# Noodle-shaving chef robot

**Who needs it and why**
- Noodle restaurants want shaved noodles without a trained cook at the pot, and a figure that draws guests.
- We build 400 a year and sell through dealers, who install and repair them with hand tools and standard spares.

**The product**
- A countertop robot in the figure of a half-length chef. It shaves strips from a loaf of dough with one blade and throws them into a pot in front.

**Output**
- Loaf: 5 kg, about 365 × 175 × 65 mm. Allow 15 N at the blade.
- Up to 200 strokes a minute, adjustable.
- Strips at least 300 mm long, 1 to 3 mm thick.
- One loaf in 8 minutes at 2 mm, with no more than a fifth left over.

**Size and supply**
- Working space: 850 mm wide, 800 mm deep, 1,150 mm high.
- At most 45 kg; two people carry it.
- 220 V, 600 W, through an IEC 60320 C14 inlet.
- Buttons on the machine and a 433 MHz remote.

**Kitchen and safety**
- Steam, flour and wet cloths every day. Whatever touches dough comes off for washing without tools.
- An emergency stop within reach; releasing it must not restart the machine.
- Finger gaps to ISO 13854 (25 mm).
- A descending arm presses on an obstacle with no more than 150 N, and doesn't drop when power fails.
- The figure withstands a 100 N push at eye height.

**Cost and making**
- Middle-priced: cost matters, but so does a long working life.
- We are a sheet-metal and welding workshop. The volume pays for simple, cheap moulds only, not for press tools or die-casting dies.

---

## What the loaf asks of the motions

A 65 mm loaf cut in 2 mm layers down to 11 mm gives 27 layers. With 4 mm between strips, a 175 mm layer takes at least 44 strokes. That is 1,188 strokes, or 5.9 minutes at 200 a minute, plus 0.6 minutes of return moves.

Three motions are needed: a fast stroke, a short sideways step between strokes, and a slow descent. The step has about 0.06 s, while the blade is past the loaf's upper end.

The board slopes 33° down toward the pot, and the blade cuts downhill.

## Which part moves which way

| Choice | Taken | Loses, and why |
|---|---|---|
| Sideways step | Board and dough, about 10 kg: 4 mm in 0.06 s is 4.4 m/s², so 44 N | Arm, column and figure, about 23 kg: 101 N, and the whole chef jerks |
| Stroke | Forearm swinging about the board's normal | A straight crank slide needs a 200 mm throw for a 400 mm stroke, and open slides over the dough |
| Elbow drive | Crank and rod from a motor that turns one way | A servo at the elbow must reverse 400 times a minute, with an estimated 12 N m at each end |
| Lift | Arm rests on the lift nut's yoke | A nut bolted to the arm can press down with the drive's rated 1,000 N, and up to 2,000 N at its peak |

The blade's path is an arc of 350 mm radius, so the board is a flat crescent with both edges at that radius. Their centres lie level with the elbow, 30 mm uphill of the board's middle; level with the middle, the blade would cross the loaf's edges by 39 mm even with 30 mm of loaf left. A rectangle covering the same arcs would be 105 mm wider (350 − √(350² − 250²)).

## A 32 mm crank for a half-metre stroke

A 32 mm crank and a 225 mm rod pull a 48 mm lever behind the elbow. The forearm swings 84°, so the blade travels 0.35 m × 1.47 rad = 0.51 m. At mid-stroke it moves at about 0.032 × 20.9 / 0.048 × 0.35 = 4.9 m/s.

The cut asks 15 N × 0.35 m = 5.3 N m at the elbow, 109 N in the rod and about 3.5 N m at the crank. With inertia I estimate 2.5 N m rms and 5.9 N m peak.

The elbow runs in two 6004 bearings 56 mm apart. The rod pulls 58.5 mm above the upper one, which therefore carries twice the rod's force: about 860 N at an estimated 420 N.

| Axis | Needs | Drive gives |
|---|---|---|
| Crank | 2.5 N m rms, 5.9 peak (estimate) | 120 W worm gear motor: 4.3 N m rated, 9 peak |
| Traverse, 220 mm | 44 N plus friction and the inertia of screw and rotor, about 135 mm/s peak | NEMA 23 stepper on Tr16×8: 150 N, 140 mm/s |
| Lift, 103 mm | Arm's weight, about 100 N | 60 W gear motor on Tr18×4: 1,000 N, 15 mm/s |

## An arm that can be held up by hand

The lower guide bushings stand on rubber pads on the yoke. An obstacle under the arm carries only the arm's weight. After 2 mm a switch stops the descent. After 4 mm the yoke's tongue catches a window in the carriage, so the arm can fall no further than that: 100 N × 4 mm = 0.4 J.

The screw's lead angle is 4.5° (4 mm over 16 mm mean diameter). It holds without a brake while friction stays above 0.08.

The carriage runs on two 20 mm shafts. The column is a 4 mm steel channel, open toward the front and weak in twist. A vee of 2 mm sheet closes its lower front, where the forearm's reaction reaches the foot.

## Keeping dough and water out of the box

The board's post, 25 × 40 mm, rises through a slot in the deck. A soft PVC sheet grips the post and travels with it. At one end of travel it overlaps the slot by only 2.5 mm, so neither rails nor lead screw lie under the slot, and the floor has drain holes below it. A bent-up partition separates the traverse from the electrics.

The board lifts off two pegs. The blade's tang slides between the forearm tube's floor and a grooved bar. A hand knob clamps it, between two set screws with lock nuts, and the knob's dog point enters a hole in the tang, so the blade can't fly out while the knob is tight. It can shake loose, so the tang also needs a catch that opens by hand. That is missing, and its form is to be worked out.

## Materials and processes at 400 a year

| Pieces | Material | Process and what it asks |
|---|---|---|
| Frame, column, arm channel | S235, tube and 1.5 to 10 mm sheet | Saw, laser, brake, weld, powder coat; rail pads are faced after welding |
| Shell, rear panel, pedestal | 304, 1 mm | Laser, brake, polish; two welded front corners |
| Post, cradle, forearm tube, lever | 304 | Saw or laser, weld |
| Tray, torso, arm cover | 5052 sheet | Laser, brake or rolls |
| Crank | S235, 10 mm | Laser, ream, broach |
| Elbow housing | 6061 | Turned; both bearing seats in one holding |
| Blade | 420, 1.2 mm | Laser, bend, harden, then grind |
| Dough board | Bare plywood, 9 mm | Routed |
| Head | PVC, 2.5 mm | Rotational moulding, a cheap mould |
| Hand | Integral-skin foam | Two-part mould; fingers in one layer so they release |
| Clothes | Cloth | Sewn; they come off for washing |

Bought: motors, lead screws, bearing units, bushings, rod ends, switches, supply and remote. Most are catalogue types that a dealer can replace; the lead screws' ends are machined to order.

## Power, stops and the moving cable

A 24 V, 25 A supply feeds everything. The drives' limits are 13.6 A for the cutter, 6.6 A for the lift and 2 A for the stepper: 22.2 A, plus 1.1 A for logic.

The mushroom and the red button break the coil circuit of the contactor and relays without the controller. Only the start button closes it again.

The steel box would shield the radio receiver, so its antenna sits outside the rear panel.

One 9 mm cable loop reaches the arm, on a radius of 74 mm (eight diameters), with a plug at each end. The forearm has no wires.

## Building and repairing it

1. Weld and face the frame; fit floor, traverse and tray.
2. Build the column with its lift and bolt it on.
3. Lower the shell over post and column; close the rear.
4. Build and wire the arm on the bench. Hang it on two dowels, fit four bolts, plug in the loop.
5. Add torso, head, hand and clothes, then cradle, board and blade.

For service the jacket unbuttons, the torso unscrews and the arm comes off whole. The stepper comes out from below with the floor off.

## Check against the brief

| Target | Verdict |
|---|---|
| 5 kg loaf, 15 N, 200 strokes a minute | Crank and lift drives sized for it; a knob sets the stroke rate. Traverse not shown: the inertia of screw and rotor is still to be worked out, and its speed has only 5 mm/s to spare. Column and board post to be tested |
| Strips 300 mm, 1 to 3 mm thick | Length met in the middle of a layer, 365 mm, but missed near the edges of the upper and lowest layers. The arm rises plumb over a sloping board, so the elbow stands 51 mm uphill at the first layer and 18 at the last, and the blade crosses the edges of a loaf centred at 30 by up to 31 mm. A loaf with plumb sides would follow the arm; how to press one is to be worked out. Thickness to be tested, as I estimate 2 mm of sideways sway at the blade |
| Loaf in 8 minutes | To be tested: 6.5 minutes by calculation, and about 7 with short extra strokes at the layers' edges, which the blade crosses by 13 mm on average: 13.2 / 4 × 27 = 89 strokes, 0.4 minutes |
| A fifth left over | To be tested: 11 of 65 mm, 17%, plus whatever the blade misses at the layers' edges |
| Strips land in the pot | To be tested with the guard on, as they must fly through it |
| Working space | Not yet shown: the machine alone takes about 740 × 700 × 1,020 mm, with board and forearm at their ends of travel. Mains plug, wider feet and guard must fit into the 110 mm of width and 100 mm of depth that are left; to be checked once they are drawn |
| 45 kg | Budget 36 kg; the pieces may add up to 41. To be weighed. Two handles share the load but sit only 160 mm up, so its balance when carried is to be worked out |
| 220 V, 600 W, C14 | Met at rated load: 12.9 A × 24 V = 310 W plus losses. With every drive at its limit it is 559 W, and the supply's losses may briefly take the input past 600 W, as only 93% efficiency would prevent it. The controller must keep the drives from peaking together; this stays open |
| Buttons and remote | Fitted; radio range to be tested |
| Wet kitchen | To be tested, above all the sheet's 2.5 mm overlap and the unfiltered vents in the rear panel; a longer sheet and a filter are to be worked out |
| Washing without tools | Met for the board. The blade comes out by its knob and catch alone only if its two set screws are locked clear of the tang; to be tested |
| Emergency stop | Met by the circuit; tested on every machine. The mushroom is on the left wall; its reach from the pot's side, past the guard, is to be checked |
| Finger gaps | Met at the shoulder slot: 30 mm, 26 with the arm lifted off. **Missed at the cut:** the blade passes 11 mm above the board, in the open |
| 150 N downward | About 100 N, if the switch stops the lift within the remaining 2 mm, 0.13 s. To be tested |
| No drop without power | To be tested with a greased screw; if the arm sinks, the lift motor needs a brake |
| 100 N at eye height | **Missed:** 100 N × 0.87 m = 87 N m tips it, as the budgeted 36 kg on feet 0.20 m from the middle resist with 71, and with less toward the arm, whose weight lies to that side. The feet must stand wider, most of all there; how far is to be worked out, then tested |
| Dealer repair | Partly met: bolted units and mostly catalogue spares, but lead screws and control board must come from us. May dealers keep these in stock? |
| Middle price | Not costed; to be priced at 400 a year before release |
| Long working life | Not shown: wear of rod ends, worm gear and lead-screw nuts is to be worked out, then tried in a long run |

The open blade is the most serious weakness. I kept the cut in full view, so it needs a guard before staff work beside it. That guard must come with the machine, be wired into the stop circuit and keep hands off the blade from the pot's side too; its reach is to be worked out.

Fatigue at the column foot's weld could drop the running arm. In 3 mm sheet I estimate a stress range of 55 MPa against a limit of 66, which is little margin, so the column is of 4 mm: about 55 × 3/4 = 41 MPa. That leaves out the weld's root, which must be worked out before release.

Some control leads share a plug series, and dealers could swap them, even in the stop circuit. So every control socket lacks pins at which its plug is stopped, in a pattern of its own, and each plug fits only there. Two of six ways make 15 patterns, and the largest series has ten leads. They are also labelled, and tried at final test.

The model that follows doesn't have the guard, the tang's catch, the wider feet, the longer sheet, the vents' filter or a means to press a loaf with plumb sides. All hold up its release, and what goes onto the machine may add only the 4 kg left below 45.

design.py (build123d, millimetres) builds the pieces and their assembly, and ends with product, the parts list, where each made piece names the folder of its shop programs. Its other words: bodies: what moves as one, the first standing still; joins: how the copies of a body hold; joints: a tree, each at 0 in the pose drawn; holds_by: the pair that keeps a setting, or hand, or load; flexible: thin and springy; stops: copies that meet at the end of a range; loops: pins that close a linkage; couples: gears, screws, belts and cables; cables: drawn only; order: each copy with the way it comes from, and how far; show: about six seconds of the product at work; slings: cloth or cord fast to two bodies; bends: pressed aside as the other moves; carries: the load of its use; yearly: how many are made in a year; spec: the ratings, loads, sizes and flows of such a product; drives: what moves each axis; tools: tool points with their payload; unit: two parts of one bought reducer or screw. Part 1 of 5:

FILE: design.py
"""Noodle shaving chef robot: a lifting upper arm, a crank-driven forearm and a traversing dough board."""
import math
from bisect import bisect
from itertools import accumulate

from build123d import *


# ---- Box
BOX_W, BOX_D, BOX_H, FOOT_H = 460, 450, 180, 15
SKIN, SKIN_R = 1, 2                                 # stainless sheet and its inside bend radius
EDGE_BREAK = 0.25                                   # brushed onto the cut edges of sheet pieces that are handled and too large to tumble
DECK = FOOT_H + BOX_H
WALL_X = BOX_W / 2 - SKIN                           # inner face of a side wall
SLIP, SHELL_GAP = 0.5, 1                            # room on each side where a bent piece goes over another, and where a welded one does
SLOT_Y, SLOT_L, SLOT_W = 72, 255, 55                # deck slot for the post
BUTTONS = [(102, 377), (102, 318), (165, 377), (165, 318)]          # stop (red), start, up, down
PANEL_HOLE, TAB_T, TAB_TURN = 22.3, 2, 215          # 22 mm operators to IEC 60947-5-1
STOP_Y, STOP_Z = 352, 124
HANDLE_Y, HANDLE_Z, HANDLE_OUT, HANDLE_T = 222, 160, 7.5, 1.5
HANDLE_HOLES = [(-42, 18), (42, 18), (0, 14), (-24, -20), (24, -20)]
STIFFENER_W, STIFFENER_H, STIFFENER_T, STIFFENER_TOP, STIFFENER_NOTCH = 106, 137, 2, 27, 46         # behind each handle
SWITCH_Y, SWITCH_Z, SWITCH_T, SWITCH_PITCH = 305, 106, 3, 84        # dark plate with speed knob and mains switch
POT_UP, ROCKER_UP = 16, -17
DECK_SCREW_X, DECK_SCREW_Y = 209, 437
DECK_SCREWS = [(x, DECK_SCREW_Y) for x in (-DECK_SCREW_X, -75, 75, DECK_SCREW_X)]
PARTITION_SCREW, REMOTE_AT = (-DECK_SCREW_X, 194), (148, 238)
DRIP_LIP, PANEL_PLAY = 12, 0.2                      # the deck's rear edge is bent down over the rear panel
GASKET_W, GASKET_T, GASKET_GAP = 20, 3, 2.2         # sponge tape between the deck and the rear panel's flange
SHELL_BOND_AT = (420, 150)                          # on the right wall, just inside the rear opening
REAR_BOND_AT, FLOOR_BOND_AT, DRAINS = (115, 150), (-190, 345), [(-20, 72), (150, 72)]
WALL_SCREW_X, WALL_SCREW_Y, WALL_SCREW_Z, WALL_HOLE = 213, 205, 30, 6.5       # from the middle of each wall
PILOT, CLINCH_HOLE = {4.2: 3.3, 4.8: 3.8}, {4: 5.4, 5: 6.4}         # for tapping screws and for self-clinching nuts
INLET_X, INLET_Z, INLET_PITCH = 190, 150, 36
INLET_BODY = (27.4, 31.4, 24)                       # width, height, depth behind the panel's face
ANTENNA_AT, ANTENNA_D, ANTENNA_H, ANTENNA_STUD, ANTENNA_HOLE = (80, 105), 46, 15, 12, 12.5       # the receiver's puck antenna, outside the rear panel on an M12 stud
RECEIVER_SOCKET = (11, -2, 12)                      # mouth of the U.FL socket for its lead
BOOT_T, BOOT_GRIP, BOOT_NECK, BOOT_Z = 2.2, 0.8, 14, (-7, -32, -42, -47)      # over its terminals: mouth, shoulder, neck, end
DUCT, DUCT_L, DUCT_AT = 16, 65, (295, 164)          # it takes live and neutral along the left wall
SPLASH_T, SPLASH_X, SPLASH_D, SPLASH_GRIP = 1.5, (-175, 227), 140, 0.1        # the part that lies on the deck
NAME_PLATE_T, NAME_PLATE_AT, STOP_PLATE_AT = 0.8, (165, 148), (365, 145)

# ---- Frame and electrics
TUBE, TUBE_WALL, TUBE_R, PAD, PAD_STOCK, PLATE = 25, 1.5, 3, 8, 10, 6         # the two pads under the rails are faced together after welding
FLOOR_T, CROSS_WALL = 0.5, 1.2
FRAME_Z = FOOT_H + FLOOR_T
FRAME_TOP = FRAME_Z + TUBE
PAD_TOP = FRAME_TOP + PAD
SIDE_X, END_Y = WALL_X - SHELL_GAP - TUBE / 2, BOX_D / 2 - SKIN - TUBE / 2    # middles of the tubes, from the middle of the box
CROSS_Y, GUSSET, FOOT_IN = (202, 302), 50, 18
TRAY_T, TRAY_W, TRAY_PITCH = 1.5, 452, 150
PARTITION_Y, PARTITION_H, PARTITION_GROMMET = 206, DECK - SKIN - FRAME_TOP, (-180, 150)       # the tray's front is bent up between traverse and electrics
LEDGE_W, LEDGE_D = 436, 21                          # its top is bent forward under the deck, and passes between the handles' screws
TRAY_TOP = FRAME_TOP + TRAY_T
SUPPLY_AT, DRIVER_AT, CONTACTOR_AT, PCB_AT, EARTH_AT = (75, 231), (-142, 250), (110, 275), (134, 369), (-62, 270)
SUPPLY_HOLES, DRIVER_HOLES, CONTACTOR_HOLES = [(-75, 0), (75, 0)], [(-56, 0), (56, 0)], [(-33, -8), (33, 8)]
FUSE_AT, FUSE_HOLDER, FUSE_HOLES, FUSE_LUG_T = (179, 276), (16, 24, 18), [(-14, 0)], 3        # the logic lead's fuse, straight before the supply's terminal
SUPPLY_TERMINALS = {"live": 112, "neutral": 101, "earth": 90, "minus 1": 58, "minus 2": 47, "plus 1": 25, "plus 2": 14}      # heights
PCB_SIZE, PCB_T, PCB_Z = 140, 1.6, FRAME_TOP + 10
PCB_HOLES = [(x, y) for x in (-65, 65) for y in (-65, 65)] + [(0, 0)]
SOCKETS = {"supply": (-8, -60), "driver supply": (21, -60), "logic supply": (35, -60), "coil": (48, -60), "cutter motor": (-62, -22), "lift motor": (-59, 28),
           "stop": (60, -53), "button 1": (60, -43), "button 2": (60, -33), "driver": (60, -20), "speed": (60, -6), "slide limit 1": (60, 8), "slide limit 2": (60, 22),
           "button 3": (60, 36), "button 4": (60, 48), "arm switches": (47, 60), "lift limit 1": (32, 60), "lift limit 2": (18, 60), "encoder": (2, 60), "receiver": (-42, 62)}
SINKS, SINK_WEB, SINK_PINS, SINK_SCREW_Z = [((-38, -54), 0), ((-38, -38), 180)], 1.5, 25.4, 18.3    # of the cutter's transistor and of its diode
SINK_W, SINK_FIN, SINK_FIN_PITCH = 35, (1.5, 12.7), 4
TO220_TAB, TO220_LEGS, TO220_HOLE = 1.3, 3.15, 3.6  # the first two from the back of the tab
INSULATOR_T, BUSH_T = 0.3, 1.2                      # a pad and a shouldered bush part each tab from its sink and screw
SENSOR_L, SENSOR_GAP, SENSOR_H, SENSOR_BACK, SENSOR_T = 32, 2, 28, 9, 2     # the bracket stands SENSOR_BACK behind the sensing face
SENSOR_HOLE, SENSOR_HOLES, SLIDE_SENSOR_Z = 12.5, [(-24, 20), (-13, 20)], 86
TRIP = 2                                            # a limit switch trips so far before the buffer

# ---- Figure
BODY_X, BODY_Y = -60, 306
PEDESTAL_W, PEDESTAL_D, PEDESTAL_Y, PEDESTAL_H = 248, 138, 315, 90
TORSO_W, TORSO_D, TORSO_Z, TORSO_TOP, TORSO_R, TORSO_T = 260, 164, 282, 712, 66, 1
FINGER_GAP = 30                                     # over the shoulder beam at the top of the lift; ISO 13854 asks 25
CLOTH = 1
JACKET_W, JACKET_D, JACKET_R, HEM_Z = 282, 172, 70, 276             # inside the cloth
NECK_Y, NECK_R, COLLAR_R, COLLAR_T, HEAD_WALL = 304, 50, 56, 1.5, 2.5
PLUG_H, PLUG_SCREW_Z, PLUG_BOLT_X, NECK_BAR_T = 22, 14, 18, 5
SEAM_X = -205                                       # where the right sleeve meets the jacket
ARMHOLE, ARMHOLE_AT = (108, 214, 45), (296, 545)    # width, height, corner radius: 567 round, for an arm of 510
FRONT_SLIT, FLAP_X, FLAP_ARC = 0.2, (-44, 34), 50   # the jacket opens down the middle, under its buttoned flap
ELASTIC_W, ELASTIC_GRIP, FRILL = 7, 0.3, 9          # at the ends of the oversleeve
CUFF_PLEATS, PLEAT_H = 12, 10                       # 295 of cloth are gathered on the wrist's elastic; the hand is 234 round
STUD_X, STUD_Z, STUD_D, STUD_SHANK = 24, (677, 579, 478, 383, 294), 19, 7     # jacket buttons
POCKET_X, POCKET_Z, POCKET_W, POCKET_H, WELT_H = 90, 544, 72, 84, 18
HAT_Y, HAT_Z, HAT_TILT = 10, 176, 15                # middle of the band's rim, from the foot of the neck

# ---- Slope frame: x as in the room, v uphill, w along the board's normal, zero on the board's face
TILT, SLOPE_Y, SLOPE_Z = 33, 5, 320
BOARD_R, BOARD_W, BOARD_L, BOARD_T, BOARD_X, BOARD_CORNER = 350, 205, 440, 9, 4, 30
PEGS, PEG_SOCKET, PEG_DEPTH = [(135, -90), (135, 90)], 9, 6
CRADLE_T, CRADLE_TABS, CRADLE_TAB_W = 1.5, (-22, 90), 44
CRADLE_WINDOWS = [(150, -30), (150, 30), (10, -160), (16, 160), (114, -160), (130, 160)]
RIB_T, RIB_H, RIB_X, RIB_ASIDE = 2, 14, (-52, 130), (-22, 18)       # under both ends of the cradle, each moved aside to lie within its arcs

# ---- Traverse
TRAVERSE, TRAVERSE_LEAD, BUFFER = (-105, 115), 8, 5
POST_X, POST_Y, POST_W, POST_D, POST_WALL, POST_R, POST_TOP_W = 65, 77, 25, 40, 1.5, 3, -15
POST_BOLT_W, POST_BOLT_PITCH = -52, 70              # one bolt over the other: they hold 105 N m, and their whole play tilts the board by 1.8 degrees
RAIL_Y, RAIL_PITCH, SLIDE_BLOCKS, SLIDE_T = 98, 136, 54, 4          # neither the rails nor the screw lie under the deck slot
SLIDE_SCREW_D, SLIDE_SCREW_Y, SLIDE_BEARING_X, SLIDE_NUT_X = 16, 108, -69, 69
SPINE_T, SPINE_H, SPINE_V = 1.5, 30, (-200, 200)
CHEEK_T, CHEEK_V, CHEEK_LAP, CHEEK_EDGE = 2.5, (-52, 22), 10, 12    # v from the post's axis; the cheeks are welded inside the spine's flanges
SLEEVE_D, SLEEVE_WALL, SLEEVE_L = 9.5, 1.5, POST_W  # the bolts clamp the cheeks onto the post's sides, which these tubes hold apart
STEPPER_X, STEPPER_PITCH, STEPPER_PILOT = -145, 47.14, 38.1        # NEMA 23; with the floor off it draws back 28 and comes out below
STEPPER_PLATE_W, STEPPER_TAB_W, TAB_PLAY = 84, 64, 0.2

# ---- Lift
LIFT, LIFT_LEAD, LIFT_SCREW_D = (-25, 78), 4, 18
YOKE_T, YOKE_Y, YOKE_FORK = 8, (-25, 23), 21        # the lift nut's block, on which the arm rests
YOKE_PAD_D, YOKE_PAD_T, YOKE_PAD_PITCH = 12, 3, 38  # two rubber pads under each lower bushing
TONGUE_W, TONGUE_L, TONGUE_PLAY, LIFT_OFF = 30, 45, 1, 4            # the block's tongue lies in a window of the carriage, and lets the arm rise by LIFT_OFF
LUG_W, LUG_H = 64, 45                               # of the carriage, round that window and down to the yoke switch's bracket
WEB_Y, COLUMN_W, COLUMN_D, COLUMN_T, COLUMN_TOP = 362, 186, 48, 4, 676
COLUMN_BOLTS = [(x, y) for x in (-105, 105) for y in (-40, 16)]
GUIDE_PITCH, CARRIAGE_BLOCKS, LIFT_BEARING_Z, LIFT_MOTOR_Z, LIFT_MOTOR_PCD = 110, 100, 355, 275, 35
SHELF_T, SHELF_TABS, SHELF_TAB_W, CAP_T = 4, (-40, 40), 16, 2
BRACE_T, BRACE_SEAM, BRACE_R = 2, 16, 4             # the column's brace: sheet, length of the seams at a bar's ends, radius in its fork
BEAM, BEAM_WALL, BEAM_Z, BEAM_BOLTS, BEAM_END = 40, 2, 496, (-60, -30, 30, 60), 15
BEAM_DOWELS, DOWEL_D, DOWEL_L, DOWEL_HOLE = (-45, 45), 5, 16, 5.1   # the arm hangs on them while it is bolted
BRACKET_Z, BRACKET_T, BRACKET_PITCH, BRACKET_SCREW_Y = (310, 590), 4, 156, 346
HANGER_T, HANGER_Z, HANGER_SOCKET, HANGER_GROMMET, BEAM_SOCKET = 2.5, 560, (44, 281), (45.5, 325), (-105, 280)   # the cable loop is plugged into the two sockets
LOOP_D, LOOP_SPARE = 9, 35                          # the loop's straight length under the beam's plug, with the arm at its lowest
SOCKET_HOLE, GROMMET_HOLE, SOCKET_BACK, PLUG_END = 20.3, 18, 12, 52
YOKE_LEAD_X = -15                                   # where the yoke switch's lead leaves the beam's underside

# ---- Catalogue sizes of the guide and screw parts, by shaft diameter
SUPPORT = {16: dict(h=27, w=48, l=16, top=44, foot=8, neck=25, pitch=38, m=5), 20: dict(h=31, w=60, l=20, top=51, foot=10, neck=30, pitch=42, m=6)}     # SK16, SK20
BUSHING = {16: dict(h=19, w=50, l=44, top=38.5, across=36, along=34, m=5), 20: dict(h=21, w=54, l=50, top=42, across=40, along=40, m=6)}              # SC16UU, SC20UU
NUT = dict(body=28, l=35, flange=50, t=6, pitch=39)                 # flange nut of both lead screws
NUT_BLOCK_W, NUT_BLOCK_L, NUT_BLOCK_BACK, NUT_FIX_PITCH, NUT_FIX_AT, NUT_THREAD = 52, 30, 20, 36, 24, 13
SHAFT_CHAMFER = 1                                   # leads the bushings' seals onto rails and guide shafts
BEARING_UNIT = {"BK10": dict(h=22, l=25, bore=10, rows=(-6.5, 6.5)), "BF10": dict(h=22, l=20, bore=8, rows=(0,)), "BK12": dict(h=25, l=25, bore=12, rows=(-6.5, 6.5))}
BUFFER_RINGS = {16: (15.6, 26), 20: (19.5, 32)}     # bore and outside
NUT_PLAY = 0.6                                      # a lead screw's nut is centred in its block before its flange is screwed tight
UNIT_W, UNIT_PITCH, UNIT_SHOULDER, UNIT_COLLAR, LOCK_NUT_L, COUPLING_L = 60, 46, 32.5, 2, 8, 30

# ---- Arm, in the slope frame
ARM_X, ARM_W, ARM_T, ARM_V, ARM_TOP, ARM_LOW = -268, 111, 2.5, (-7, 378), 38, -26
COVER_T, COVER_TOP, COVER_V, COVER_SCREWS_V, COVER_SCREW_W = 1.5, 101, (-12, 420), (115, 270), 23
ELBOW_RIBS_V, GUARD_T, GUARDS_V, ROD_SLOT = (-7, 64), 1.5, (112, 374), (-290, 38, 10)               # slot: middle, length, height
ELBOW, ELBOW_ANGLE, REACH = (-250, 30), 3, 350
CRANK_AT, THROW, ROD, LEVER, LEVER_BEND = (-278, 258), 32, 225, 48, 5
LINK_T, LINK_GAP, LINK_SEAT, LINK_SEAT_D, LEAD_IN = 10, 7, 1.5, 12.1, 0.5                           # each link spacer stands in a counterbore
STROKE_ANGLE = 242                                  # the stroke switch sees the crank from 232 degrees; the blade is highest at 268
REDUCER_PCD, REDUCER_SHAFT, REDUCER_SPIGOT, REDUCER_COLLAR = 65, 14, 55, 5                          # worm reducer NMRV 030
HOUSING_SPIGOT, SPIGOT_H, SPIGOT_PLAY = 40, 2.5, 0.2                # both spigots centre in the arm's web
KEY = {14: (5, 3, 2.3), 20: (6, 3.5, 2.8)}          # DIN 6885: width, depth in the shaft, depth in the hub
KEY_L, SHAFT_SETBACK = 9.5, 1                       # keys and elbow shaft end inside the thinnest plate, so the end washers bear on crank and lever
SHAFT_D, BEARING_D, BEARING_W, BEARING_GAP, HOUSING_LIP, HOUSING_PCD = 20, 42, 12, 44, 3, 54        # 6004
SHAFT_HEAD, WAVE_H, CIRCLIP_T, GROOVE_D, GROOVE_W, SEAT_GRIP = 4, 2, 1.75, 44.5, 1.85, 0.02         # DIN 472 circlip 42
BALL_W, ROD_END_L, ROD_THREAD, WASHER_T = 12, 36, 13, 4
END_WASHER_D, SINK_D = 26, 11.2                     # countersunk for ISO 10642 M5
CABLE_HOLES, CABLE_CLIPS = [(-240, 354), (-300, 135)], [(-234, 222), (-234, 294)]
CORE, CORE_WALL, CORE_CORNER, CORE_W, CORE_R = 20, 2, 4, 52, (24, 336)        # forearm tube: its middle height, its ends
CLAMP_R, CLAMP_L = (299, 314, 329), 25              # two blade screws with the knob between
CLAMP_BAR, CLAMP_BAR_X, CLAMP_BAR_EDGE = 15.6, (-32, 20), 1.2       # it plugs the tube's end and carries their threads
TANG, TANG_L, TANG_GROOVE, DOG_D, DOG_L = 10, 23, (10.2, 1.3), 3.5, 1         # the tang runs on TANG_L behind the hole for the knob's dog point
BLADE_T, BLADE_W, BLADE_FLAT, BLADE_DROP = 1.2, 15, 8, 14
WRIST_R, WRIST_W, CUFF_V = 23, 58, 208
HAND_START, STUB_L, STUB_R, BAND_W = 151, 11, 20, 9                 # the hose clamp's band goes round this stub and the tube under it
CUFF_GROOVE, BEAD_W = 8, 6                          # behind it the oversleeve's cuff lies between two beads


def toward(length, degrees):
    return length * math.cos(math.radians(degrees)), length * math.sin(math.radians(degrees))


def bolt_circle(diameter):
    return [toward(diameter / 2, 45 + 90 * k) for k in range(4)]


def grid(a, b):
    return [(x, y) for x in (-a / 2, a / 2) for y in (-b / 2, b / 2)]


def uphill(y, z):
    """v and w of a place in the room."""
    c, s = toward(1, TILT)
    return (y - SLOPE_Y) * c + (z - SLOPE_Z) * s, (z - SLOPE_Z) * c - (y - SLOPE_Y) * s


def post_z(w, aside=0):
    """The height at which the post, so far behind its axis, is w above the board."""
    c, s = toward(1, TILT)
    return SLOPE_Z + (w + (POST_Y + aside - SLOPE_Y) * s) / c


# ---- Worked out from the above
RAIL_Z, SCREW_Z = PAD_TOP + SUPPORT[16]["h"], PAD_TOP + BEARING_UNIT["BK10"]["h"]
SLIDE_Z, SLIDE_L = RAIL_Z + BUSHING[16]["h"], SLIDE_BLOCKS + BUSHING[16]["l"]
RAIL_FREE = (SLIDE_L + TRAVERSE[1] - TRAVERSE[0]) / 2 + BUFFER      # from the middle of the rails to their supports
RAIL_L = 2 * (RAIL_FREE + SUPPORT[16]["l"])
RAIL_X = SIDE_X - RAIL_FREE - SUPPORT[16]["l"] / 2
SLIDE_X, SLOT_X = RAIL_X - sum(TRAVERSE) / 2, POST_X + sum(TRAVERSE) / 2
POST_SLEEVES, CHEEKS_W = [(POST_Y, post_z(POST_BOLT_W) - down) for down in (0, POST_BOLT_PITCH)], POST_W + 0.2 + 2 * CHEEK_T
SPINE_W, COVER_W, BRACKET_W = CHEEKS_W + 2 * SPINE_T, ARM_W + 2 * (SLIP + COVER_T), TORSO_W - 2 * (TORSO_T + SHELL_GAP)
GUIDE_Y, LIFT_SCREW_Y = -SUPPORT[20]["h"], -BEARING_UNIT["BK12"]["h"]                               # from the column's web
CARRIAGE_Y, CARRIAGE_H = GUIDE_Y - BUSHING[20]["h"], CARRIAGE_BLOCKS + BUSHING[20]["l"]
LIFT_NUT_Z = BEAM_Z - CARRIAGE_H / 2 - YOKE_PAD_T - YOKE_T
YOKE_BRACKET = Pos(0, LIFT_NUT_Z - LIFT_OFF - SENSOR_GAP - BEAM_Z) * Rot(0, 0, 180)                 # on the carriage; its switch looks up at the tongue
GUIDE_Z = (LIFT_NUT_Z + LIFT[0] - BUFFER, BEAM_Z + CARRIAGE_H / 2 + LIFT[1] + BUFFER)               # faces of the supports
GUIDE_L = GUIDE_Z[1] - GUIDE_Z[0] + 2 * SUPPORT[20]["l"]
LIFT_SENSORS = [(-22, GUIDE_Z[0] + BUFFER + TRIP), (-22, GUIDE_Z[1] - BUFFER - TRIP)]
BEAM_Y = WEB_Y + CARRIAGE_Y - PLATE - BEAM / 2
BEAM_L = BEAM_END - ARM_X + ARM_W / 2 + 2
WEB_W, LINK_W = ARM_TOP - ARM_T, CORE_W + CORE / 2  # undersides of the arm's web and of crank and lever
ROD_W, ROD_L = LINK_W + LINK_T + LINK_GAP + BALL_W / 2, ROD - 2 * (ROD_END_L - ROD_THREAD)
BEARING_END = HOUSING_LIP + 2 * BEARING_W + BEARING_GAP             # below the web
HOUSING_L = BEARING_END + WAVE_H + 6
SHAFT_L = LINK_W + LINK_T - SHAFT_SETBACK - WEB_W + BEARING_END + SHAFT_HEAD
LEVER_PIN = tuple(p - q for p, q in zip(ELBOW, toward(LEVER, ELBOW_ANGLE + LEVER_BEND)))
SPAN = math.dist(CRANK_AT, LEVER_PIN)
CRANK_ANGLE = math.degrees(math.atan2(LEVER_PIN[1] - CRANK_AT[1], LEVER_PIN[0] - CRANK_AT[0]) - math.acos((THROW ** 2 + SPAN ** 2 - ROD ** 2) / (2 * THROW * SPAN)))
CRANK_PIN = tuple(p + q for p, q in zip(CRANK_AT, toward(THROW, CRANK_ANGLE)))
ROD_ANGLE = math.degrees(math.atan2(LEVER_PIN[1] - CRANK_PIN[1], LEVER_PIN[0] - CRANK_PIN[0]))
TANG_W = CORE_W - CORE / 2 + CORE_WALL
CORE_FLAT = CORE / 2 - CORE_CORNER                  # stub and cuff groove both run out on the tube's lower corners
STUB_W = CORE_W - CORE_FLAT + math.sqrt((STUB_R - CORE_CORNER) ** 2 - CORE_FLAT ** 2)
CUFF_R, CUFF_AT = math.hypot(CORE_FLAT, WRIST_W - CORE_W + CORE_FLAT) + CORE_CORNER, HAND_START - STUB_L - BEAD_W - CUFF_GROOVE / 2
WRIST_START = CUFF_AT - CUFF_GROOVE / 2 - BEAD_W
STROKE_BRACKET = Pos(*CRANK_AT) * Rot(0, 0, STROKE_ANGLE - 90) * Pos(0, THROW + 11 + SENSOR_GAP)
SLIDE_SENSOR_Y = RAIL_Y + (RAIL_PITCH + BUSHING[16]["w"]) / 2 + SENSOR_GAP
SLIDE_SENSORS = [(RAIL_X + side * (RAIL_FREE - BUFFER - TRIP), SLIDE_SENSOR_Y) for side in (-1, 1)]
FEET = [(x * (SIDE_X - TUBE / 2 - FOOT_IN), y * (END_Y - TUBE / 2 - FOOT_IN)) for x, y in grid(2, 2)]
FLOOR_SCREWS = [(-SIDE_X, 0), (SIDE_X, 0), (0, -END_Y), (0, END_Y)]
COVER_SCREWS = [(side, v) for side in (-1, 1) for v in COVER_SCREWS_V]
TRAY_NUTS = [(x + a, y + b) for (x, y), pattern in [(DRIVER_AT, DRIVER_HOLES), (CONTACTOR_AT, CONTACTOR_HOLES), (EARTH_AT, [(0, 0)]), (FUSE_AT, FUSE_HOLES)] for a, b in pattern]
TRAY_SCREWS = [(-SIDE_X, BOX_D / 2), (SIDE_X, BOX_D / 2), (SIDE_X, BOX_D / 2 + TRAY_PITCH)]
CLEAR = {3: 3.4, 4: 4.5, 5: 5.5, 6: 6.6, 8: 9}      # clearance holes
PITCH = {3: 0.5, 4: 0.7, 5: 0.8, 6: 1, 8: 1.25}     # coarse threads

SLOPE = Pos(0, SLOPE_Y, SLOPE_Z) * Rot(TILT, 0, 0)
FOREARM = SLOPE * Pos(*ELBOW) * Rot(0, 0, ELBOW_ANGLE)
CRANK = SLOPE * Pos(*CRANK_AT) * Rot(0, 0, CRANK_ANGLE)
LINK = SLOPE * Pos(*CRANK_PIN, ROD_W) * Rot(0, 0, ROD_ANGLE)
MIDDLE, COLUMN, TORSO, HEAD = Pos(0, BOX_D / 2), Pos(BODY_X, WEB_Y), Pos(BODY_X, BODY_Y), Pos(BODY_X, NECK_Y, TORSO_TOP)
HAT = Pos(0, HAT_Y, HAT_Z) * Rot(-HAT_TILT, 0, 0)
UP, DOWN = (Align.CENTER, Align.CENTER, Align.MIN), (Align.CENTER, Align.CENTER, Align.MAX)


# ======== Features that many pieces share
def strip(t, start, heading, *moves):
    """The section of a bent sheet. A move is a straight length or a bend (degrees to the left, inside radius); the metal lies left of the path."""
    def path(left):
        at, way, edges = Vector(*start) + Vector(*toward(left, heading + 90)), heading, []
        for move in moves:
            if isinstance(move, tuple):
                turn, radius = move[0], move[1] + (t - left if move[0] > 0 else left)
                normal = math.copysign(90, turn)
                centre = at + Vector(*toward(radius, way + normal))
                half, end = (centre + Vector(*toward(radius, way - normal + turn * k)) for k in (0.5, 1))
                edges.append(Edge.make_three_point_arc(at, half, end))
                at, way = end, way + turn
            else:
                edges.append(Edge.make_line(at, at := at + Vector(*toward(move, way))))
        return edges

    a, b = path(0), path(t)
    face = Face(Wire([*a, Edge.make_line(a[-1] @ 1, b[-1] @ 1), *b, Edge.make_line(b[0] @ 0, a[0] @ 0)]))
    return face if face.normal_at().Z > 0 else -face


def channel(width, depth, t, r):
    """A U with its back on y = 0 and its legs toward -y."""
    return strip(t, (width / 2, -depth), 90, depth - r - t, (90, r), width - 2 * (r + t), (90, r), depth - r - t)


def deburred(blank, t, welded=lambda at: False):
    """A sheet piece with its cut edges broken on both faces. Welded edges stay square, and so do the holes under heads and bezels."""
    with BuildPart() as part:
        add(blank)
        cut = part.faces().filter_by(lambda face: 2 * face.area / face.outer_wire().length < t and not welded(face.center()))
        rims = {edge for face in part.faces() - cut for edge in face.edges()}
        chamfer([edge for face in cut for edge in face.edges() if edge in rims and not (edge.is_closed and edge.radius < PANEL_HOLE)], EDGE_BREAK)
    return part.part


def holes(plane, points, d, depth=None):
    """Round holes, sunk from the plane against its normal, or right through."""
    with BuildPart(mode=Mode.PRIVATE) as drills:
        with Locations(plane), Locations(*points):
            Cylinder(d / 2, depth or 1500, align=DOWN if depth else Align.CENTER)
    return drills.part


def plate(width, height, t, radius, *groups):
    """A flat plate with rounded corners and groups of (places, diameter)."""
    with BuildPart() as part:
        with BuildSketch():
            RectangleRounded(width, height, radius)
            for points, d in groups:
                with Locations(*points):
                    Circle(d / 2, mode=Mode.SUBTRACT)
        extrude(amount=t)
    return part.part


def box_tube(w, h, wall, r):
    with BuildSketch(mode=Mode.PRIVATE) as section:
        RectangleRounded(w, h, r)
        RectangleRounded(w - 2 * wall, h - 2 * wall, r - wall, mode=Mode.SUBTRACT)
    return section.sketch


def turned(*outline):
    """A body of revolution about z, from (radius, z) corners."""
    with BuildPart(mode=Mode.PRIVATE) as part:
        with BuildSketch(Plane.XZ):
            Polygon(*outline, align=None)
        revolve(axis=Axis.Z)
    return part.part


def tube(bore, outside, length, edge=0):
    a, b = bore / 2, outside / 2
    if not edge:
        return turned((a, 0), (b, 0), (b, length), (a, length))
    return turned((a + edge, 0), (b - edge, 0), (b, edge), (b, length - edge), (b - edge, length), (a + edge, length), (a, length - edge), (a, edge))


def shaft(d, length, edge):
    r = d / 2
    return turned((0, 0), (r - edge, 0), (r, edge), (r, length - edge), (r - edge, length), (0, length))


def shifted(points, by):
    return [(x + by[0], y + by[1]) for x, y in points]


# ======== Frame
def frame_tube(length, wall_holes, top_holes):
    """A mitred tube along x with its outer face toward -y."""
    with BuildPart() as part:
        with BuildSketch(Plane.YZ):
            add(box_tube(TUBE, TUBE, TUBE_WALL, TUBE_R))
        extrude(amount=length / 2 + TUBE, both=True)
        for side in (-1, 1):
            split(bisect_by=Plane((side * length / 2, 0, 0), z_dir=(-side, -1, 0)))
        add(holes(Plane.XZ.offset(TUBE / 2), [(x, WALL_SCREW_Z - FRAME_Z - TUBE / 2) for x in wall_holes], PILOT[4.8], 5), mode=Mode.SUBTRACT)
        add(holes(Plane.XY.offset(5 - TUBE / 2), [(0, 0)], PILOT[4.2], 5), mode=Mode.SUBTRACT)
        if top_holes:
            add(holes(Plane.XY.offset(TUBE / 2), [(x, 0) for x in top_holes], PILOT[4.2], 5), mode=Mode.SUBTRACT)
    return part.part


def make_end_tube():
    return frame_tube(2 * SIDE_X, (-WALL_SCREW_X, WALL_SCREW_X), ())


def make_side_tube():
    return frame_tube(2 * END_Y, (-WALL_SCREW_Y, 0, WALL_SCREW_Y), (-TRAY_PITCH, 0, TRAY_PITCH))


def make_cross_tube():
    with BuildPart() as part:
        with BuildSketch(Plane.YZ):
            add(box_tube(TUBE, TUBE, CROSS_WALL, 2))
        extrude(amount=SIDE_X - TUBE / 2, both=True)
    return part.part


def make_gusset():
    with BuildPart() as part:
        with BuildSketch():
            Polygon((5, 0), (GUSSET - 8, 0), (GUSSET - 8, 8), (8, GUSSET - 8), (0, GUSSET - 8), (0, 5), align=None)
            with Locations((FOOT_IN, FOOT_IN)):
                Circle(4, mode=Mode.SUBTRACT)
        extrude(amount=PAD)
    return part.part


def support_holes(side):
    """Screws of the two rail supports at one end of the traverse, from the middle of the rails."""
    return [(side * (RAIL_FREE + SUPPORT[16]["l"] / 2), a + b) for a, b in grid(RAIL_PITCH, SUPPORT[16]["pitch"])]


def unit_holes(name, middle):
    return [(middle + row, side * UNIT_PITCH / 2) for row in BEARING_UNIT[name]["rows"] for side in (-1, 1)]


FIXED_UNIT_X = SLIDE_BEARING_X - BEARING_UNIT["BK10"]["l"] / 2
PAD_Y = (4, 198)


def make_drive_pad():
    """x as in the room, y from the lead screw. The stepper plate drops between its two ears."""
    (y0, y1), start = (y - SLIDE_SCREW_Y for y in PAD_Y), STEPPER_X + PLATE
    with BuildPart() as part:
        with BuildSketch():
            with Locations((start, y0)):
                RectangleRounded(RAIL_X - RAIL_FREE + 2.5 - start, y1 - y0, 2, align=Align.MIN)
            with Locations((start, 0)):
                RectangleRounded(SLIDE_BEARING_X + 1 - start, UNIT_W + 4, 2, align=(Align.MIN, Align.CENTER))
                Rectangle(PLATE, STEPPER_PLATE_W, align=(Align.MAX, Align.CENTER))
                Rectangle(PLATE, STEPPER_TAB_W + TAB_PLAY, align=(Align.MAX, Align.CENTER), mode=Mode.SUBTRACT)
            with Locations((FIXED_UNIT_X - 25, 0)):
                RectangleRounded(20, 36, 6, mode=Mode.SUBTRACT)
        extrude(amount=PAD)
        add([holes(Plane.XY, shifted(support_holes(-1), (RAIL_X, RAIL_Y - SLIDE_SCREW_Y)), 5), holes(Plane.XY, unit_holes("BK10", FIXED_UNIT_X), 6)], mode=Mode.SUBTRACT)
    return part.part


def make_end_pad():
    return plate(BEARING_UNIT["BF10"]["l"], 2 * (RAIL_Y - PAD_Y[0]), PAD, 2, (shifted(support_holes(1), (RAIL_X - SIDE_X, 0)), 5), (shifted(unit_holes("BF10", 0), (0, SLIDE_SCREW_Y - RAIL_Y)), 6))


COLUMN_PAD_Y = 2                                    # its middle, from the column's web


def make_column_pad():
    return plate(20, 150, PAD, 2, ([(0, y - COLUMN_PAD_Y) for _, y in COLUMN_BOLTS[:2]], 8))


def make_stepper_plate():
    """Its shoulders stand on the same faced top as the screw's bearing unit."""
    with BuildPart() as part:
        with BuildSketch():
            with Locations((0, PAD_TOP - SCREW_Z)):
                Trapezoid(STEPPER_PLATE_W, 54, 80, align=(Align.CENTER, Align.MIN))
                Rectangle(STEPPER_TAB_W, PAD, align=(Align.CENTER, Align.MAX))
            Circle(STEPPER_PILOT / 2 + 0.15, mode=Mode.SUBTRACT)
        extrude(amount=PLATE)
        add(holes(Plane.XY, grid(STEPPER_PITCH, STEPPER_PITCH), 5), mode=Mode.SUBTRACT)
    return part.part


def make_bottom_cover():
    return plate(2 * SIDE_X + TUBE - 1, BOX_D - 2 * SKIN - 1, FLOOR_T, 3, (FEET, CLEAR[8]), (FLOOR_SCREWS, CLEAR[4]), (shifted([FLOOR_BOND_AT, *DRAINS], (0, -BOX_D / 2)), CLEAR[5]))


def make_tray():
    half, front = TRAY_W / 2, PARTITION_Y + 2 * TRAY_T
    with BuildPart() as part:
        with BuildSketch() as flat:
            Polygon((-half, front), (half, front), (half, 440), (62, 440), (62, 287), (28, 287), (28, 298), (-148, 298), (-148, 287), (-half, 287), align=None)
            fillet(flat.vertices().sort_by(Axis.Y)[2:], 4)
            for middle, size in ((SUPPLY_AT, (120, 20)), (DRIVER_AT, (92, 52))):      # air reaches the undersides
                with Locations(middle):
                    RectangleRounded(*size, 8, mode=Mode.SUBTRACT)
            with Locations(PCB_AT), GridLocations(66, 66, 2, 2):
                RectangleRounded(46, 46, 8, mode=Mode.SUBTRACT)
        extrude(amount=TRAY_T)
        with BuildSketch(Plane.YZ):                                                   # partition
            add(strip(TRAY_T, (PARTITION_Y, PARTITION_H - 4 * TRAY_T), -90, PARTITION_H - 6 * TRAY_T, (90, TRAY_T), 2))
        extrude(amount=half, both=True)
        with BuildSketch(Plane.YZ):                                                   # ledge
            add(strip(TRAY_T, (PARTITION_Y - LEDGE_D, PARTITION_H - TRAY_T), 0, LEDGE_D - TRAY_T, (-90, TRAY_T), 4 * TRAY_T))
        extrude(amount=LEDGE_W / 2, both=True)
        with BuildSketch(Plane.XZ.offset(-PARTITION_Y)), Locations((0, -FRAME_TOP)):
            with Locations(*[(x, SLIDE_SENSOR_Z) for x, _ in SLIDE_SENSORS]):
                Circle(SENSOR_HOLE / 2)
            with Locations(PARTITION_GROMMET):
                Circle(GROMMET_HOLE / 2)
        extrude(amount=-TRAY_T, mode=Mode.SUBTRACT)
        add([holes(Plane.XY, TRAY_SCREWS + shifted(SUPPLY_HOLES, SUPPLY_AT), CLEAR[4]), holes(Plane.XY, shifted(PCB_HOLES, PCB_AT), 4.2), holes(Plane.XY, TRAY_NUTS, CLINCH_HOLE[4]),
             holes(Plane.XY, [PARTITION_SCREW], CLINCH_HOLE[5])], mode=Mode.SUBTRACT)
    return part.part


def make_control_board():
    return plate(PCB_SIZE, PCB_SIZE, PCB_T, 3, (PCB_HOLES, 3.2), ([(x + side * SINK_PINS / 2, y) for (x, y), _ in SINKS for side in (-1, 1)], 2.8))


def make_sensor_bracket():
    """The sensor looks toward -y, with its face at y = 0."""
    with BuildPart() as part:
        with BuildSketch(Plane.YZ.offset(10)):
            add(strip(SENSOR_T, (SENSOR_BACK, SENSOR_H + 9), -90, SENSOR_H + 5, (90, 2), 13))
        extrude(amount=-40)
        add([holes(Plane.XZ, [(0, SENSOR_H)], SENSOR_HOLE), holes(Plane.XY, SENSOR_HOLES, CLEAR[4])], mode=Mode.SUBTRACT)
    return part.part


# ======== Box
def shell_blank():
    bend = SKIN + SKIN_R
    with BuildPart() as part:
        with BuildSketch(Plane.XZ.offset(-bend)), Locations((0, DECK)):               # deck and side walls
            add(channel(BOX_W, BOX_H, SKIN, SKIN_R))
        extrude(amount=bend - BOX_D)
        with BuildSketch(Plane.YZ):                                                   # front wall and drip lip
            add(strip(SKIN, (bend + 5, DECK), 180, 5, (90, SKIN_R), BOX_H - bend))
            add(strip(SKIN, (BOX_D - 5, DECK - SKIN), 0, 5, (-90, SKIN_R), DRIP_LIP - bend))
        extrude(amount=BOX_W / 2 - bend, both=True)
        with Locations((0, SKIN / 2, FOOT_H)):                                        # the walls meet at the welded corners
            Box(BOX_W, SKIN, BOX_H - bend - 2, align=UP)
        with Locations(*[(side * (WALL_X + SKIN / 2), SKIN + 5.5, FOOT_H) for side in (-1, 1)]):
            Box(SKIN, 10, BOX_H - bend - 2, align=UP)
        with BuildSketch(Plane.XY.offset(DECK)):
            with Locations((SLOT_X, SLOT_Y)):
                RectangleRounded(SLOT_L, SLOT_W, 1)
            with Locations((BODY_X, PEDESTAL_Y)):
                RectangleRounded(PEDESTAL_W - 10, PEDESTAL_D - 12, 5)
            with Locations(*BUTTONS):
                Circle(PANEL_HOLE / 2)
            with Locations(*DECK_SCREWS, PARTITION_SCREW):
                Circle(CLEAR[5] / 2)
        extrude(amount=-SKIN, mode=Mode.SUBTRACT)
        with BuildSketch(Plane.YZ.offset(BOX_W / 2)):
            with Locations((STOP_Y, STOP_Z)):
                Circle(PANEL_HOLE / 2)
            with Locations((SWITCH_Y, SWITCH_Z)):
                RectangleRounded(30, 64, 3)
                with GridLocations(0, SWITCH_PITCH, 1, 2):
                    Circle(CLEAR[4] / 2)
        extrude(amount=-SKIN, mode=Mode.SUBTRACT)
        add(holes(Plane.YZ.offset(-WALL_X), [SHELL_BOND_AT], CLEAR[5], SKIN), mode=Mode.SUBTRACT)
        add([holes(Plane.YZ, shifted(HANDLE_HOLES, (HANDLE_Y, HANDLE_Z)), CLEAR[4]), holes(Plane.YZ, [(BOX_D / 2 + y, WALL_SCREW_Z) for y in (0, WALL_SCREW_Y)], WALL_HOLE),
             holes(Plane.XZ, [(x, WALL_SCREW_Z) for x in (-WALL_SCREW_X, WALL_SCREW_X)], WALL_HOLE)], mode=Mode.SUBTRACT)
    return part.part


def make_shell():
    return deburred(shell_blank(), SKIN, welded=lambda at: at.Y < 2 * (SKIN + SKIN_R) and at.Z > DECK - DRIP_LIP)      # the two front corners


def rear_panel_blank():
    bend = SKIN + SKIN_R
    with BuildPart() as part:
        with BuildSketch(Plane.YZ):
            add(strip(SKIN, (BOX_D, FOOT_H), 90, BOX_H - SKIN - GASKET_GAP - bend, (90, SKIN_R), GASKET_W + 1))
        extrude(amount=WALL_X - PANEL_PLAY, both=True)
        with BuildSketch(Plane.XZ.offset(-BOX_D)):
            with Locations((-60, 110)), GridLocations(14, 66, 16, 2):
                SlotOverall(52, 4, rotation=90)
            with Locations((INLET_X, INLET_Z)):
                RectangleRounded(INLET_BODY[0] + 0.2, INLET_BODY[1] + 0.2, 1)         # IEC 60320 C14 inlet with fuse drawer
                with GridLocations(INLET_PITCH, 0, 2, 1):
                    Circle(CLEAR[3] / 2)
            with Locations((-WALL_SCREW_X, WALL_SCREW_Z), (WALL_SCREW_X, WALL_SCREW_Z)):
                Circle(WALL_HOLE / 2)
            with Locations(REAR_BOND_AT):
                Circle(CLEAR[5] / 2)
            with Locations(ANTENNA_AT):
                Circle(ANTENNA_HOLE / 2)
        extrude(amount=SKIN, mode=Mode.SUBTRACT)
        add(holes(Plane.XY, DECK_SCREWS, CLINCH_HOLE[5]), mode=Mode.SUBTRACT)
    return part.part


def make_rear_panel():
    return deburred(rear_panel_blank(), SKIN)


def make_handle_stiffener():
    """It leads the handle's moment to the deck's corner and to the frame; z runs down the wall."""
    with BuildPart() as part:
        with BuildSketch():
            add(channel(STIFFENER_W, 15, STIFFENER_T, STIFFENER_T))
        extrude(amount=STIFFENER_H)
        with Locations((-STIFFENER_W / 2, 0, STIFFENER_H)):                           # clears the support of the rear rail
            Box(12, 40, STIFFENER_NOTCH, align=DOWN, mode=Mode.SUBTRACT)
        add(holes(Plane.XZ, [(x, STIFFENER_TOP - y) for x, y in HANDLE_HOLES], CLEAR[4]), mode=Mode.SUBTRACT)
    return part.part


def make_pedestal_half():
    with BuildPart() as part:
        with BuildSketch(), Locations((0, PEDESTAL_W / 2)):
            add(channel(PEDESTAL_D, PEDESTAL_W / 2, SKIN, SKIN_R))
        extrude(amount=PEDESTAL_H)
    return part.part


def make_splash_sheet():
    """Soft sheet that grips the post and travels with it, so the deck slot is always shut; its spare length hangs over the left wall."""
    with BuildPart() as part:
        with BuildSketch(Plane.XZ):
            add(strip(SPLASH_T, (SPLASH_X[0], 0), 0, SPLASH_X[1] - SPLASH_X[0], (-62, 14), 40, (-18, 100), 28))
        extrude(amount=-SPLASH_D)
        with BuildSketch(), Locations((POST_X, POST_Y)):
            RectangleRounded(POST_W - SPLASH_GRIP, POST_D - SPLASH_GRIP, POST_R - SPLASH_GRIP / 2)
        extrude(amount=SPLASH_T, mode=Mode.SUBTRACT)
    return part.part


def make_switch_plate():
    with BuildPart() as part:
        add(plate(52, 100, SWITCH_T, 3, ([(0, -SWITCH_PITCH / 2), (0, SWITCH_PITCH / 2)], CLEAR[4]), ([(0, POT_UP)], 7.3)))
        with Locations((0, ROCKER_UP)):
            Box(12.8, 19.1, 3 * SWITCH_T, mode=Mode.SUBTRACT)
    return part.part


def make_name_plate():
    with BuildPart() as part:
        with BuildSketch() as flat:
            Rectangle(96, 54)
            chamfer(flat.vertices(), 4)
        extrude(amount=NAME_PLATE_T)
    return part.part


def make_stop_plate():
    return plate(36, 11, NAME_PLATE_T, 1)


# ======== Traverse
def make_rail():
    return shaft(16, RAIL_L, SHAFT_CHAMFER)


def make_rail_buffer():
    return tube(*BUFFER_RINGS[16], BUFFER)


def bushing_holes(d, along, across):
    return [(a + u, b + v) for a, b in grid(along, across) for u, v in grid(BUSHING[d]["along"], BUSHING[d]["across"])]


SLIDE_NUT_SCREWS = [(SLIDE_NUT_X - NUT_FIX_AT - SLIDE_X, SLIDE_SCREW_Y - RAIL_Y + side * NUT_FIX_PITCH / 2) for side in (-1, 1)]


def make_slide_plate():
    with BuildPart() as part:
        add(plate(SLIDE_L + 4, RAIL_PITCH + BUSHING[16]["w"], SLIDE_T, 4, (bushing_holes(16, SLIDE_BLOCKS, RAIL_PITCH) + SLIDE_NUT_SCREWS, CLEAR[5]), (grid(SLIDE_BLOCKS, RAIL_PITCH), 30)))
        with BuildSketch(), Locations((POST_X - SLIDE_X, POST_Y - RAIL_Y)):           # the post is welded into this window
            RectangleRounded(POST_W + TAB_PLAY, POST_D + TAB_PLAY, POST_R)
        extrude(amount=SLIDE_T, mode=Mode.SUBTRACT)
    return part.part


NUT_REACH = SLIDE_Z - SCREW_Z                       # from the screw to the face that is bolted on
FLANGE_SCREWS = [(side * NUT["pitch"] / 2, 0) for side in (-1, 1)]


def make_slide_nut_block():
    """The screw lies along z, the nut's flange under z = 0, the bolted face toward -y."""
    with BuildPart() as part:
        with Locations((0, -NUT_REACH)):
            Box(NUT_BLOCK_W, NUT_REACH + NUT_BLOCK_BACK, NUT_BLOCK_L, align=(Align.CENTER, Align.MIN, Align.MIN))
        add(holes(Plane.XY, [(0, 0)], NUT["body"] + NUT_PLAY), mode=Mode.SUBTRACT)
        for face, points in ((Plane.XY.rotated((180, 0, 0)), FLANGE_SCREWS), (Plane.XZ.offset(NUT_REACH), [(side * NUT_FIX_PITCH / 2, NUT_FIX_AT) for side in (-1, 1)])):
            add([holes(face, points, 5, NUT_THREAD), holes(face, points, 4.2, NUT_THREAD + 2)], mode=Mode.SUBTRACT)
    return part.part


def make_post():
    with BuildPart() as part:
        with BuildSketch():
            add(box_tube(POST_W, POST_D, POST_WALL, POST_R))
        extrude(amount=post_z(0) - SLIDE_Z)
        split(bisect_by=Plane(Pos(0, 0, post_z(POST_TOP_W) - SLIDE_Z) * Rot(TILT, 0, 0)), keep=Keep.BOTTOM)
        add(holes(Plane.YZ, shifted(POST_SLEEVES, (-POST_Y, -SLIDE_Z)), SLEEVE_D + 0.2), mode=Mode.SUBTRACT)
    return part.part


def make_post_sleeve():
    return tube(SLEEVE_D - 2 * SLEEVE_WALL, SLEEVE_D, SLEEVE_L)


POST_BOLTS = [uphill(y, z) for y, z in POST_SLEEVES]

SPINE_TOP = -BOARD_T - CRADLE_T
POST_V = uphill(POST_Y, post_z(SPINE_TOP - SPINE_H / 2))[0]


def spine_blank():
    (v0, v1), low = SPINE_V, SPINE_TOP - SPINE_H
    with BuildPart() as part:
        with BuildSketch(Plane.XZ.offset(-v0)), Locations((0, SPINE_TOP)):
            add(channel(SPINE_W, SPINE_H, SPINE_T, 2))
        extrude(amount=v0 - v1)
        with BuildSketch(Plane.YZ):
            Polygon((v0, 0), (v0, SPINE_TOP - 16), (POST_V - 90, low), (POST_V + 45, low), (v1, SPINE_TOP - 16), (v1, 0), align=None)
        extrude(amount=POST_W, both=True, mode=Mode.INTERSECT)
    return part.part


def make_spine():
    return deburred(spine_blank(), SPINE_T)


def make_spine_cheek():
    """In v and w. It reaches down beside the post to both bolts; their play sets the board parallel to the blade's path."""
    (v0, v1), low = (POST_V + v for v in CHEEK_V), SPINE_TOP - SPINE_H
    foot = [uphill(POST_Y + side * CHEEK_EDGE, POST_SLEEVES[1][1] - CHEEK_EDGE) for side in (-1, 1)]
    with BuildPart() as part:
        with BuildSketch() as flat:
            Polygon((v0, low + CHEEK_LAP), (v0, low - CHEEK_LAP), *foot, (v1, low - CHEEK_LAP / 2), (v1, low + CHEEK_LAP), align=None)
            fillet(flat.vertices(), 4)
            with Locations(*POST_BOLTS):
                Circle(CLEAR[6] / 2, mode=Mode.SUBTRACT)
        extrude(amount=CHEEK_T)
    return part.part


def make_cradle_rib():
    (x0, x1), half = RIB_X, SPINE_W / 2 + 10
    with BuildPart() as part:
        with BuildSketch():
            Polygon((x0, 0), (x0, -5), (POST_X - 3 * half, -RIB_H), (POST_X + half, -RIB_H), (x1, -5), (x1, 0), align=None)
        extrude(amount=RIB_T)
    return part.part


def crescent():
    """Both arcs have about the radius of the blade's path, one board's width apart, and are centred level with the elbow."""
    with BuildSketch(mode=Mode.PRIVATE) as outline:
        with Locations((BOARD_X + BOARD_W - BOARD_R, ELBOW[1])):
            Circle(BOARD_R)
        with Locations((BOARD_X - BOARD_R, ELBOW[1])):
            Circle(BOARD_R, mode=Mode.SUBTRACT)
        with Locations((BOARD_X + 60, 0)):
            Rectangle(2 * BOARD_W, BOARD_L, mode=Mode.INTERSECT)
        top, bottom = outline.vertices().group_by(Axis.Y)[-1].sort_by(Axis.X), outline.vertices().group_by(Axis.Y)[0].sort_by(Axis.X)
        fillet(top[1], BOARD_CORNER)
        fillet(bottom[1], 4)
        fillet(outline.vertices().sort_by(Axis.X)[:2], 1.5)
    return outline.sketch


def cradle_blank():
    with BuildPart() as part:
        with BuildSketch():
            add(crescent())
            with Locations(*CRADLE_WINDOWS):
                Circle(24, mode=Mode.SUBTRACT)
        extrude(amount=CRADLE_T)
        for x in CRADLE_TABS:
            with BuildSketch(Plane.YZ.offset(x)):
                add(strip(CRADLE_T, (BOARD_L / 2 - 5, 0), 0, 5.5, (90, CRADLE_T), BOARD_T - 1))
            extrude(amount=CRADLE_TAB_W / 2, both=True)
        add(holes(Plane.XY, PEGS, CLEAR[5]), mode=Mode.SUBTRACT)
    return part.part


def make_cradle():
    return deburred(cradle_blank(), CRADLE_T)


def make_dough_board():
    """Bare wood, on which the pressed-down loaf clings: its weight and the cut ask 42 N, or 0.7 kPa of its underside."""
    with BuildPart() as part:
        with BuildSketch():
            add(crescent())
        extrude(amount=-BOARD_T)
        add(holes(Plane.XY.offset(PEG_DEPTH - BOARD_T), PEGS, PEG_SOCKET, PEG_DEPTH), mode=Mode.SUBTRACT)
    return part.part


# ======== Lift. x and y count from the middle of the column's web
COLUMN_Z = PAD_TOP + PLATE
GUIDE_SCREWS = [(a + b, z) for a, b in grid(GUIDE_PITCH, SUPPORT[20]["pitch"]) for z in (GUIDE_Z[0] - SUPPORT[20]["l"] / 2, GUIDE_Z[1] + SUPPORT[20]["l"] / 2)]
LIFT_UNIT_Z = LIFT_BEARING_Z - BEARING_UNIT["BK12"]["l"] / 2
LIFT_UNIT_SCREWS = [(x, z) for z, x in unit_holes("BK12", LIFT_UNIT_Z)]
BRACKET_SCREWS = [(side * BRACKET_PITCH / 2, z) for z in BRACKET_Z for side in (-1, 1)]
CARRIAGE_SCREWS = [(x, z) for z, x in bushing_holes(20, CARRIAGE_BLOCKS, GUIDE_PITCH)]


def make_column():
    with BuildPart() as part:
        with BuildSketch(Plane.XY.offset(COLUMN_Z)), Locations((0, COLUMN_T)):
            add(channel(COLUMN_W, COLUMN_D, COLUMN_T, COLUMN_T))
        extrude(amount=COLUMN_TOP - COLUMN_Z)
        with BuildSketch(Plane.XZ):
            with Locations((0, 168), (0, 482)):
                RectangleRounded(136, 176, 25)
            with Locations((0, 305), (0, 628)):
                SlotOverall(136, 32)
            with Locations(*[(x, LIFT_MOTOR_Z + SHELF_T / 2) for x in SHELF_TABS]):   # they place the motor's shelf under the screw
                Rectangle(SHELF_TAB_W + TAB_PLAY, SHELF_T + TAB_PLAY)
        extrude(amount=-COLUMN_T, mode=Mode.SUBTRACT)
        with BuildSketch(Plane.YZ.offset(COLUMN_W / 2)), Locations(*LIFT_SENSORS):    # the limit switches are set in these slots
            SlotOverall(28, SENSOR_HOLE, rotation=90)
        extrude(amount=-COLUMN_T, mode=Mode.SUBTRACT)
        add([holes(Plane.XZ, GUIDE_SCREWS + LIFT_UNIT_SCREWS, CLEAR[6]), holes(Plane.XZ, BRACKET_SCREWS, CLINCH_HOLE[5])], mode=Mode.SUBTRACT)
    return part.part


COLUMN_FOOT_Y = 14                                  # its middle, before the web
COLUMN_FOOT_D, FOOT_WINDOW_W = 88, 160


def make_column_foot():
    middle = (0, COLUMN_FOOT_Y)
    with BuildPart() as part:
        add(plate(236, COLUMN_FOOT_D, PLATE, 6, (shifted(COLUMN_BOLTS, middle), CLEAR[8])))
        with BuildSketch():                                                           # window and recess leave a land for the seams of web and brace
            with Locations((0, -9)):
                RectangleRounded(FOOT_WINDOW_W, 34, 8)
            with Locations((0, COLUMN_FOOT_D / 2)):
                SlotOverall(FOOT_WINDOW_W, 42)
        extrude(amount=PLATE, mode=Mode.SUBTRACT)
    return part.part


def make_column_brace():
    """A vee from the foot up to both flanges, under the motor's shelf. It closes the channel's front against the twist of the stroke."""
    half, top = COLUMN_W / 2, LIFT_MOTOR_Z - COLUMN_Z
    bar = [(BRACE_SEAM, 0), (half, top - BRACE_SEAM), (half, top), (half - BRACE_SEAM, top)]
    with BuildPart() as part:
        with BuildSketch() as flat:
            Polygon(*bar, (0, BRACE_SEAM), *[(-x, z) for x, z in reversed(bar)], align=None)
            fillet(flat.vertices().sort_by_distance((0, BRACE_SEAM))[0], BRACE_R)
        extrude(amount=BRACE_T)
    return part.part


def make_column_cap():
    return plate(COLUMN_W + 4, COLUMN_D + 4, CAP_T, 3, ([(x, -2) for x in (-60, -20, 20, 60)], 30))


def make_cable_hanger():
    """In the room's frame; it butts against the column's flange."""
    flange, front = BODY_X + COLUMN_W / 2, WEB_Y + COLUMN_T - COLUMN_D
    with BuildPart() as part:
        with BuildSketch():
            Polygon((30, 266), (58, 266), (58, 340), (flange + 8, 352), (flange, 352), (flange, front - 3), (30, front - 6), align=None)
        extrude(amount=HANGER_T)
        add([holes(Plane.XY, [HANGER_SOCKET], SOCKET_HOLE), holes(Plane.XY, [HANGER_GROMMET], GROMMET_HOLE)], mode=Mode.SUBTRACT)
    return part.part


def make_motor_shelf():
    half = COLUMN_W / 2 - COLUMN_T - SLIP
    with BuildPart() as part:
        with BuildSketch():
            Polygon((-half, -54), (half, -54), (half, -5), (half - 5, 0), (5 - half, 0), (-half, -5), align=None)
            with Locations(*[(x, COLUMN_T / 2) for x in SHELF_TABS]):
                Rectangle(SHELF_TAB_W, COLUMN_T)
            with Locations((0, LIFT_SCREW_Y)):
                Circle(11.15, mode=Mode.SUBTRACT)
            with Locations((-55, LIFT_SCREW_Y), (55, LIFT_SCREW_Y)):                  # air ways
                SlotOverall(50, 30, mode=Mode.SUBTRACT)
        extrude(amount=SHELF_T)
        add(holes(Plane.XY, shifted(bolt_circle(LIFT_MOTOR_PCD), (0, LIFT_SCREW_Y)), CLEAR[4]), mode=Mode.SUBTRACT)
    return part.part


def make_guide_shaft():
    return shaft(20, GUIDE_L, SHAFT_CHAMFER)


def make_guide_buffer():
    return tube(*BUFFER_RINGS[20], BUFFER)


def make_carriage():
    bracket = [tuple((YOKE_BRACKET * Pos(*at)).position)[:2] for at in SENSOR_HOLES]
    groups = [(CARRIAGE_SCREWS, CLEAR[6]), ([(x, 0) for x in BEAM_BOLTS], 6), ([(x, 0) for x in BEAM_DOWELS], DOWEL_D), (bracket, 4),
              ([(0, -CARRIAGE_BLOCKS / 2 + YOKE_T), (0, CARRIAGE_BLOCKS / 2)], 44), (grid(GUIDE_PITCH, CARRIAGE_BLOCKS), 36)]
    with BuildPart() as part:
        with BuildSketch() as flat:
            Rectangle(GUIDE_PITCH + BUSHING[20]["w"] + 2, CARRIAGE_H + 6)
            with Locations((0, -CARRIAGE_H / 2)):
                Rectangle(LUG_W, LUG_H, align=(Align.CENTER, Align.MAX))
            fillet(flat.vertices(), 4)
            with Locations((0, LIFT_NUT_Z - LIFT_OFF - BEAM_Z)):                      # the sill of this window catches under the yoke's tongue
                RectangleRounded(TONGUE_W + 2 * TONGUE_PLAY, LIFT_OFF + YOKE_T + YOKE_PAD_T, TONGUE_PLAY, align=(Align.CENTER, Align.MIN), mode=Mode.SUBTRACT)
        extrude(amount=PLATE)
        add([holes(Plane.XY, points, d) for points, d in groups], mode=Mode.SUBTRACT)
    return part.part


def make_lift_nut_block():
    """A yoke about the screw, forked round both guide shafts. The lower bushings stand on its pads, and its tongue keeps the carriage from leaving it."""
    with BuildPart() as part:
        with BuildSketch():
            with Locations((0, YOKE_Y[0])):
                RectangleRounded(GUIDE_PITCH + BUSHING[20]["w"], YOKE_Y[1] - YOKE_Y[0], 3, align=(Align.CENTER, Align.MIN))
                RectangleRounded(TONGUE_W, 2 * TONGUE_L, 3)
            with Locations((0, YOKE_Y[0])), GridLocations(GUIDE_PITCH, 0, 2, 1):
                SlotCenterToCenter(2 * (GUIDE_Y - LIFT_SCREW_Y - YOKE_Y[0]), YOKE_FORK, rotation=90, mode=Mode.SUBTRACT)
                RegularPolygon(YOKE_FORK / 2 + 2, 4, mode=Mode.SUBTRACT)              # lead-in
            Circle((NUT["body"] + NUT_PLAY) / 2, mode=Mode.SUBTRACT)
        extrude(amount=YOKE_T)
        add(holes(Plane.XY, FLANGE_SCREWS, 5), mode=Mode.SUBTRACT)
    return part.part
